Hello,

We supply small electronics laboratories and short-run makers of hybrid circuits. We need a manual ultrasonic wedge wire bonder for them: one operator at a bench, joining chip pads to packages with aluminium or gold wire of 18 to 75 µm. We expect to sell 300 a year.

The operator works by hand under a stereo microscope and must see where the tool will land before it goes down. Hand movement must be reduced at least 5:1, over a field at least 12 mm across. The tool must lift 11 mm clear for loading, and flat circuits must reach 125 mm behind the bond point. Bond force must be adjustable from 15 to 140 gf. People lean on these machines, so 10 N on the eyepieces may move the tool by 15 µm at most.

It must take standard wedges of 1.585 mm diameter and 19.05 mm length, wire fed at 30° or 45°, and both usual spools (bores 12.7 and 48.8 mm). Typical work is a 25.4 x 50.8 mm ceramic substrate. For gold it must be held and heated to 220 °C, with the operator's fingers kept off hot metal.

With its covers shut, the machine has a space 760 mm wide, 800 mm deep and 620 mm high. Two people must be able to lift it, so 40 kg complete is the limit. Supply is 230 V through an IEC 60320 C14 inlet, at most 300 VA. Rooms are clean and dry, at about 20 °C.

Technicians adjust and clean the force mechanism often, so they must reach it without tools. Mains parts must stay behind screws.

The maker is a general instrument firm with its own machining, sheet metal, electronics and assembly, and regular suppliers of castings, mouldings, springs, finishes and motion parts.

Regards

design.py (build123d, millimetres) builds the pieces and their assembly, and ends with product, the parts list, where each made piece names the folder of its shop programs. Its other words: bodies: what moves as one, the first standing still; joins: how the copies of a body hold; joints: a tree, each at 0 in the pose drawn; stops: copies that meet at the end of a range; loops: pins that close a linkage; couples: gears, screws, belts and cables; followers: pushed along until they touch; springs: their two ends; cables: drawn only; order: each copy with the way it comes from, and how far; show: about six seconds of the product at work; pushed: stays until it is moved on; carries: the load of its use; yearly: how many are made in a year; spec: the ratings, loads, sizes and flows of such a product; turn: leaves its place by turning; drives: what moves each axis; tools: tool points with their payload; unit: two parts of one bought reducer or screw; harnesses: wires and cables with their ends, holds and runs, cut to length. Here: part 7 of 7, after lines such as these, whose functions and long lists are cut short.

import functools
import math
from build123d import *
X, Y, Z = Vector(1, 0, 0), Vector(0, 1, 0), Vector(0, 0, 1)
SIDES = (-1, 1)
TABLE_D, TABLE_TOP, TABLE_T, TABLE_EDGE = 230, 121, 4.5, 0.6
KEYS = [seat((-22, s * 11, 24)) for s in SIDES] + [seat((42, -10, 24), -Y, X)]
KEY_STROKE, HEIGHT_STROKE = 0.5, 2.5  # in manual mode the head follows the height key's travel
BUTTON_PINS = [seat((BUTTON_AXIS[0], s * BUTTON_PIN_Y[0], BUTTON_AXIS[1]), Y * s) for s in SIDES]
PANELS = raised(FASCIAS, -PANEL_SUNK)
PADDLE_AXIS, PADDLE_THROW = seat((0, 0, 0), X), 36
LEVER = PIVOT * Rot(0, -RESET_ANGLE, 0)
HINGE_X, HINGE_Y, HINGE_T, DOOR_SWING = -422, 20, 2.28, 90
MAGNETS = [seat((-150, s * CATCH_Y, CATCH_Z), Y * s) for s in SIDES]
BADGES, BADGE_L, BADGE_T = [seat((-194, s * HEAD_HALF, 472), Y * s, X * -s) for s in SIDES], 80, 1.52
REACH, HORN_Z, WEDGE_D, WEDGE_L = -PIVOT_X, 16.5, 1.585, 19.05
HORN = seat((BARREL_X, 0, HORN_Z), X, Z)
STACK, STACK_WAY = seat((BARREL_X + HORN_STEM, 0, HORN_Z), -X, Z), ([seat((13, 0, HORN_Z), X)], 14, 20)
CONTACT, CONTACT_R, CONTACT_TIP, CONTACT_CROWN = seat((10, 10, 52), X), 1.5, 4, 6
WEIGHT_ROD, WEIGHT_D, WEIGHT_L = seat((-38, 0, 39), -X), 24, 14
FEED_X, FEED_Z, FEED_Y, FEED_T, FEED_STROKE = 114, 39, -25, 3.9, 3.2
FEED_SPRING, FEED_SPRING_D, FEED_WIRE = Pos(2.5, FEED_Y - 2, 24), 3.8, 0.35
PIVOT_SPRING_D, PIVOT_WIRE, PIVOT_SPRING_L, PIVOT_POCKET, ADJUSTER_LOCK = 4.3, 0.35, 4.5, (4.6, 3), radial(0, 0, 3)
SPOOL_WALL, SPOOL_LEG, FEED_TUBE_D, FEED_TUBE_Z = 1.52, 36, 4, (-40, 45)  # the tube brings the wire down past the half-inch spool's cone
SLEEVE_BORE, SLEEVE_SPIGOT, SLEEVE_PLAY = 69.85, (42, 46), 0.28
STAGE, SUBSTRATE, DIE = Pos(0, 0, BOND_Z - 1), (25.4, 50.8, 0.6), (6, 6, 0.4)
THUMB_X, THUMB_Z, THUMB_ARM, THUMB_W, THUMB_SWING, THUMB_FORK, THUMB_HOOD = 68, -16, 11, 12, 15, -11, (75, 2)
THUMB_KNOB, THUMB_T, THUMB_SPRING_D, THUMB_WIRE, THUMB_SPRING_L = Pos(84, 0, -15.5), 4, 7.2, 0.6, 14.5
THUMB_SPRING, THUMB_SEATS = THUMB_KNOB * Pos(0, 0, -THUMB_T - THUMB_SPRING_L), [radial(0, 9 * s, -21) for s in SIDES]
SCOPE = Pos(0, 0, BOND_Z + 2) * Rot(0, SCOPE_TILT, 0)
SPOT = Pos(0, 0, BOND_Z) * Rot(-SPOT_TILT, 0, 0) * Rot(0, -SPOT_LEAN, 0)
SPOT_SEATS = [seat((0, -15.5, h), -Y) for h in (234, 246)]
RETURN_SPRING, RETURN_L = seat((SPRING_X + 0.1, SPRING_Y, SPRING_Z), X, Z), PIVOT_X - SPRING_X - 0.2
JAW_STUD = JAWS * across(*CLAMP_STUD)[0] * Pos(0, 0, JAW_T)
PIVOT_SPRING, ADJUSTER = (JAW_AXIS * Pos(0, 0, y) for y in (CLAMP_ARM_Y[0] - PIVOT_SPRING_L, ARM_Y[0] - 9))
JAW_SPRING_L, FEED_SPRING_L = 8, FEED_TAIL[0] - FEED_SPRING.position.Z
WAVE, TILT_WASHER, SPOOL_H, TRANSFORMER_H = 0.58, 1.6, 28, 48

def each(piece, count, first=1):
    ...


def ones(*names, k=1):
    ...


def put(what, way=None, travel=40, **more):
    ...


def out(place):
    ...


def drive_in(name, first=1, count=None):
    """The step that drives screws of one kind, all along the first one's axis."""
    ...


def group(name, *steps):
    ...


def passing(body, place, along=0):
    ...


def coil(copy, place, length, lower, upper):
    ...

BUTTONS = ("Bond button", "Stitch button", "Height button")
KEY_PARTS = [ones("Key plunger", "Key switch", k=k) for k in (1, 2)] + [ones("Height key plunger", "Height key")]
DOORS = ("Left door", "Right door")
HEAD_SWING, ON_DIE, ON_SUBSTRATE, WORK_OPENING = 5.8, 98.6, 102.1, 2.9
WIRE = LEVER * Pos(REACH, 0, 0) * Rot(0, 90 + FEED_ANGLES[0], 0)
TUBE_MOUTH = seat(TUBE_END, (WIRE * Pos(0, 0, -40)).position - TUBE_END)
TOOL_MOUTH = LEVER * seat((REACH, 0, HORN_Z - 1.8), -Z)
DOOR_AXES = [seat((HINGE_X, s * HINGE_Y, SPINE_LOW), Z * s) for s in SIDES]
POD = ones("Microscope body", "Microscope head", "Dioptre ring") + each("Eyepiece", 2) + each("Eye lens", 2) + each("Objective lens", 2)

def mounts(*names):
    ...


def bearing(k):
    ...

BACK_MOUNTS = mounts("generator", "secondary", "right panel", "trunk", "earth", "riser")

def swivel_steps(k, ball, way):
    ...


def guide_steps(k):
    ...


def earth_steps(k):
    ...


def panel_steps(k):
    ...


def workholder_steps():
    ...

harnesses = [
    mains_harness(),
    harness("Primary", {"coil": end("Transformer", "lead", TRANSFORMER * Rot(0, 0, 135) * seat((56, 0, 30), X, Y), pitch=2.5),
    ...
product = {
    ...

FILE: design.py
    "springs": [
        coil("Return spring-1", RETURN_SPRING, RETURN_L, "frame", "link"),
        coil("Feed spring-1", LEVER * FEED_SPRING, FEED_SPRING_L, "head", "feed"),
        coil("Pivot spring-1", PIVOT_SPRING, PIVOT_SPRING_L, "head", "clamp"),
        coil("Jaw spring-1", JAW_STUD, JAW_SPRING_L, "jaw", "clamp"),
        coil("Thumb spring-1", STAGE * THUMB_SPRING, THUMB_SPRING_L, "table y", "thumb lever"),
    ],
    "drives": [
        {"joint": "cam", "by": ["Height motor-1", "Height motor shaft-1"], "rated": 0.2, "peak": 0.3, "speed": 360, "brake": False},  # the belts slip before the motor's 0.45
        *[{"joint": name, "by": ones("Feed solenoid", "Feed plunger", k=k + 1), "rated": 1.5, "peak": 1.5, "speed": 100, "brake": False} for k, name in enumerate(("tail", "tear"))],
        {"joint": "force coil", "by": ["Force magnet-1", "Force coil-1"], "rated": 2.5, "peak": 4, "speed": 60, "brake": False},
        {"joint": "jaw", "by": ["Clamp solenoid-1", "Clamp plunger-1"], "rated": 1.5, "peak": 1.5, "speed": 20, "brake": False},
    ],
    "harnesses": harnesses,
    "cables": [
        {"d": 0.025, "finish": "brass", "through": [passing("frame", TUBE_MOUTH), passing("head", WIRE, -40), passing("head", WIRE, -0.2)]},  # the bonding wire, which comes over the spool's cap and down the feed tube
    ],
    "tools": [{"on": "Wedge-1", "at": list((LEVER * Pos(REACH, 0, 0)).position), "payload_kg": 0}, {"on": "Table-1", "at": [0, 0, TABLE_TOP], "payload_kg": 2}],
    "carries": [{"on": ["Table-1"], "newtons": 20}],
    "order": [
        put("Base"), put([*each("Ball pad", 3), *each("Frame dowel", 2), "Travel stop-1"], Z),
        put(mounts("switch", "mouse"), Z), put(mounts("mains"), X, 10),
        group("rod", put("Mouse rod"), put("Rod sleeve-1", -Z), put("Rod sleeve-2", Z), put("Keyed ball-1", Z, 100), put("Swivel key-1", -Y)),
        group("fulcrum", put("Fulcrum bridge"), *swivel_steps(1, "@rod", Z)), put("@fulcrum", Z), drive_in("Bridge screw"),
        *[guide_steps(k) for k in range(1, 5)],
        group("cross", put("Cross block"), *[put(f"Guide rod-{k + 1}", way) for k, way in enumerate((X, -X, Y, -Y))], *[put(f"@guide {k + 1}", way, 60) for k, way in enumerate((X, -X, Y, -Y))]),
        put("@cross", Z, 80), drive_in("Guide screw"),
        group("manipulator", put("Manipulator body"), put(each("Glide disc", 3) + ["Travel stop-2"], -Z), *swivel_steps(2, "Swivel ball", -Z), put("Pedestal", Z), drive_in("Pedestal screw")),
        put("@manipulator", Z, 80), drive_in("Body screw"),
        put(ones("Transformer", "Transformer washer") + each("Transformer pad", 2), Z, 80), put(ones("Logic board", "Generator board", "Earth washer"), Z, 80), drive_in("Transformer bolt"), drive_in("Board screw"), drive_in("Earth screw"),
        group("mains", put("Mains plate"), put(each("Clinch nut", 2), -Z, 10), *earth_steps(1), put(mounts("primary"), Z),
              put(["Mains inlet-1", *each("Fuse holder", 2)], -X, 45), put("Terminal block", Z), drive_in("Terminal screw")),
        put("@mains", -X, 60), drive_in("Mains plate screw"),
        panel_steps(0), panel_steps(1),
        group("console", put("Console front"), put(each("Insert", 4, 9), -Z), put(mounts("thermocouple"), -X), put(ones("Thermocouple socket", "Workholder socket", "Accessory socket"), X), put("Socket nut", -X),
              *[step for k in (0, 1) for step in (put(f"@panel {k + 1}", out(PANELS[k]), 80), put(each("Panel nut", 4, 4 * k + 1), -out(PANELS[k]), 8))]),
        put("@console", Z, 120), put(each("Cover washer", 4, 9), -Z), drive_in("Console screw"),
        group("coil", put("Coil former"), put("Force coil", in_place="wound")),
        group("magnet", put("Magnet pot"), put("Coil guide", Z), put("Force magnet", Z, 50), put("Pole piece", Z)),
        group("actuator", put("Actuator shelf"), put("@magnet", Z), drive_in("Pot screw"), put("@coil", Z, 50), put(ones("Dashpot", "Dashpot piston"), Z)),
        group("transducer", put("Horn"), put("Horn barrel", out(LEVER * STACK)),
              *[put(f"{name}-{k}", out(LEVER * STACK)) for k in range(1, 5) for name in ("Piezo ring", "Electrode")], put("Stack sleeve", out(LEVER * STACK)), put("Rear mass", out(LEVER * STACK)), drive_in("Preload screw")),
        group("clamp", put("Clamp arm"), put(ones("Clamp pivot", "Clamp pin"), Y)),
        group("lever", put("Bond lever"), put("Force ball", -out(LEVER)), put("Clamp bush", Y), put("Contact bush", out(LEVER * CONTACT)), put("Contact pin", out(LEVER * CONTACT)),
              put(bearing(4), Y), put("Hub liner", -Y, 55), put("Hub sleeve", -Y, 55), put("Preload spring", -Y), put(bearing(3), -Y),
              drive_in("Weight rod"), *[put(copy, out(LEVER * WEIGHT_ROD), 60) for copy in ("Rod nut-1", *each("Counterweight", 2))],
              put("P-clip-2", out(LEVER)), drive_in("Clip screw", 2, 1), put("Coax clip", Y), drive_in("Clip screw", 3),
              put("Feed spring", out(LEVER)), put("Feed lever", -Y), put("Feed pivot", -Y), put("Feed pin", out(LEVER)), *[put(ones("Feed solenoid", "Feed plunger", k=k), out(LEVER)) for k in (1, 2)],
              put("Pivot spring", Y), put("@clamp", Y, 50), put("Side adjuster", -Y), drive_in("Adjuster lock screw"),
              put("@transducer", out(LEVER * HORN), 170), drive_in("Horn clamp screw"), put("Wedge", out(LEVER)), drive_in("Wedge screw"),
              put("Fixed jaw", -out(LEVER)), put(ones("Clamp solenoid", "Clamp plunger"), -Y), drive_in("Jaw stud"), put("Moving jaw", Y), put("Plunger nut", Y), put("Jaw spring", Y), put("Force nut-1", Y), put("Force nut-2", Y),
              drive_in("Spool spindle"), put("Spool cone", Y), put("Spool ring", Y), put("Drag washer", Y), put("Drag nut-1", Y), put("Drag nut-2", Y)),
        group("cam", put("Height cam"), put("Cam pulley", Y), drive_in("Cam screw")),
        group("link", put("Height link"), put(bearing(5), -Y), put("Link spacer", Y), put(bearing(6), Y), put("Link pin", Y), put("Spring post-2", -Y), put(ones("Follower outer ring", "Follower inner ring"), -Y), drive_in("Follower screw")),
        group("sensor", put("Sensor clamp"), put(ones("LVDT", "LVDT guide", "LVDT stop", "LVDT stop nut", "LVDT core"), X, 80), drive_in("Sensor clamp screw", 3), put("Sensor rod", X), put("Yoke nut", X), put("Sensor yoke", X)),
        group("hinge plate", put("Upper hinge plate"), put(each("Strap stud", 2), -Z), put(each("Strap nut", 2), Z)),
        group("head", put("Head frame"), put("Rear frame", -X, 170), drive_in("Rear frame top screw"), drive_in("Rear frame screw"),
              put("Hinge plate-1", -Z), drive_in("Hinge plate screw", 1, 2), put("@hinge plate", Z), drive_in("Hinge plate screw", 3), put(each("Hinge pin", 4) + each("Shelf post", 2), Z),
              put(each("Hinge nut", 4), -Z, 10), put(each("Board rail", 2), -Y), put("Driver board", -Y), drive_in("Driver screw"),
              put(each("Cable clip", 2) + each("Head earth washer", 2) + ones("Spring post", "Cam stop"), Y), put("P-clip", Z), drive_in("Clip screw", 1, 1), drive_in("Head earth screw"),
              put(BACK_MOUNTS, -X), put(mounts("web", "coil", "motor"), -Y, 80), put(mounts("coax", "link", "rib"), Y), put(mounts("frame top"), Z),
              put(bearing(1), Y, 40), put(bearing(2), Y), put("Cam shaft", -Y, 110), put("Spacer-1", Y), put("@cam", Y), drive_in("Pulley set screw", 1, 1),
              put(ones("Height motor", "Height motor shaft"), -Y, 110), drive_in("Motor screw"), put("Motor pulley", Y), drive_in("Pulley set screw", 2), put(each("Belt", 2), in_place="opened"),
              put("@actuator", -Y, 80), drive_in("Shelf screw"), put("@lever", X, 150), put("Spacer-2", X, 30), put("Sliding bush", -Y), put("Pivot shaft", -Y, 110), put("Lever peg", -Y),
              put("Spacer-3", Y), put("@link", Y), put("Shaft washer-1", Y), drive_in("Shaft screw", 1, 1), put("Shaft washer-2", -Y), drive_in("Shaft screw", 2),
              put("Link finger", X), drive_in("Finger screw"), put("Levelling screw", X, 21), put("Levelling nut", X),
              put("Return spring", Y), put("@sensor", Y), drive_in("Sensor clamp screw", 1, 2),
              put(each("Lifter stop", 2), -Y), put("Tool lifter", -Y), put("Clamp lifter", -Y), put(["Lifter pin-1", *each("Lifter grip", 2)], -Y), put(each("Lifter wave washer", 2), -Y), put(each("Lifter pivot", 2), -Y),
              put("Catch bracket", X), put("Cover strap", X), drive_in("Bracket screw")),
        put("@head", Z, 160), drive_in("Frame bolt"), put(each("Foot", 4), -Z),
        put("Left throat guard", -Y, 70), put("Right throat guard", Y, 50), drive_in("Throat guard screw"), put("Rear cover", -X, 280), drive_in("Rear cover screw"),
        group("face", put("Front cover"), put(each("Insert", 4, 13), -X), put(each("Lamp jack", 2), X)),
        put("@face", path=[[0, 0, 85], [200, 0, 0]]), *[put(f"Front cover screw-{k + 1}", path=[[-11 - 5 * (k // 2), 0, 0], [0, 40 * SIDES[k % 2], 0]]) for k in range(4)],
        group("spool holder", put("Spool bracket"), put("Spool seat", Z), drive_in("Spool seat screw")),
        put("@spool holder", X, 130), *[put(f"Spool bracket screw-{k + 1}", path=[[20.3, 0, 0], [0, 90 * s, 0]]) for k, s in enumerate(SIDES)], put("Feed tube", Z, 60),
        put(ones("Microscope bar", "Spotlight bar"), X, 110), *[step for k, s in enumerate(SIDES, 1) for step in (put(f"Bar washer-{k}", Y * s), drive_in("Bar screw", k, 1))],
        put("Trunnion", -Y, 30), put("Trunnion pin", Z), drive_in("Bar pinch screw"), put("Tilt stop", -Y),
        group("spot", put("Spot arm"), put(ones("Spotlight", "Spotlight lens"), -out(SPOT * SPOT_SEATS[0])), drive_in("Spotlight screw")),
        put("@spot", Y, 80), drive_in("Spot arm screw"), put("Spotlight plug", X, 10),
        put(ones("Focus block", "Focus knuckle", "Focus slide", "Focus knob", "Focus knob cap"), -Y, 120), *[put(copy, -Y) for copy in ("Tilt washer-1", *each("Tilt spring", 2))],
        drive_in("Tilt screw"), drive_in("Tilt lock screw"), put([*POD, "Zoom knob-1"], out(SCOPE), 100),
        group("lamp", put(ones("Gooseneck", "Lamp head", "Lamp bulb", "Lamp screw")), put("Gooseneck nut", -Y)), put("@lamp", Y, 80),
        *[put(name, path=[[0, 0, FEED_TUBE_Z[1] + 2 - low], [-5, -50, 0], [0, -80, 0]]) for name, low in (("Wire spool", 5), ("Spool cap", SPOOL_H), ("Spool sleeve", 0), ("Spool cover", SLEEVE_SPIGOT[0]))],
        *[step for k, name in enumerate(DOORS) for step in (group(name, put(name), put(f"Door magnet-{k + 1}", -out(MAGNETS[k])), put(f"Name plate-{k + 1}", out(BADGES[k])), put(f"Door insert-{k + 1}", -Z), drive_in("Door earth screw", k + 1, 1)),
                                                            put(f"@{name}", Z, 20, turn={"at": list(DOOR_AXES[k].position), "axis": list(out(DOOR_AXES[k])), "angle": 75}))],
        group("deck", put("Deck"), put(each("Insert", 8), -Z), put("Mouse pad", Z), put("Slot plug", -Y, 15)),
        put("@deck", path=[[0, 0, 15], [22, 0, 18], [0, 0, 35], [450, 0, 0]]), put(each("Cover washer", 8), -Z), drive_in("Deck screw"), put("Table", path=[[0, 0, 10], [300, 0, 0]]), drive_in("Table screw"),
        group("mouse sole", put("Mouse sole"), put(mounts("sole") + each("Mouse magnet", 3), Z), *swivel_steps(3, "Keyed ball-2", Z), *[put(parts, out(key)) for parts, key in zip(KEY_PARTS, KEYS)]),
        group("mouse shell", put("Mouse shell"), put(each("Mouse magnet", 3, 4), -Z), put("Height button", -Y), put("Button stop", -Z),
              *[step for k, name in enumerate(BUTTONS[:2]) for step in (group(name, put(name), put(f"Button pin-{k + 1}", -out(BUTTON_PINS[k]))), put(f"@{name}", -X, 70))]),
        put("@mouse sole", Z, 60), put("Swivel key-2", -Y, 15), put("@mouse shell", Z, 60),
        *workholder_steps(), put("@workholder", X, 200), put(ones("Heater plug", "Thermocouple plug"), path=[[9, 0, 0], [0, 0, 40], [45, 0, 0], [0, -400, 0]]),
    ],
    "show": [
        {"move": {"table x": -5, "table y": 4, "thumb lever": THUMB_SWING, "paddle 1": PADDLE_THROW}, "seconds": 0.5},
        {"move": {"table x": 2, "table y": 0, "thumb lever": 0}, "seconds": 0.5},
        {"move": {"cam": ON_DIE, "key 1": -KEY_STROKE}, "seconds": 0.8},
        {"move": {"cam": 47, "jaw": 0.1, "key 1": 0}, "seconds": 0.5},
        {"move": {"table x": 6}, "seconds": 0.5},
        {"move": {"cam": ON_SUBSTRATE, "jaw": 0, "key 1": -KEY_STROKE}, "seconds": 0.6},
        {"move": {"tail": 1.2, "tear": FEED_STROKE, "key 1": 0}, "seconds": 0.3},
        {"move": {"cam": 0, "tail": 0, "tear": 0, "table x": 0}, "seconds": 0.7},
        {"move": {"right door": DOOR_SWING, "focus": 8, "dial 1": 90}, "seconds": 1},
        {"move": {"left door": DOOR_SWING, "focus": 0, "cam": ON_DIE}, "seconds": 1},
    ],
    "spec": {
        "size": [700, 680, 530],
        "grams": 31000,
        "volts": 230, "watts": 250, "range_c": [20, 250], "hot": {"Cartridge heater-1": 280},
        "mates": [["Wedge-1", "bond tool"], ["Horn-1", "bond horn", list(TOOL_MOUTH.position), list(out(TOOL_MOUTH))]],
    },
}
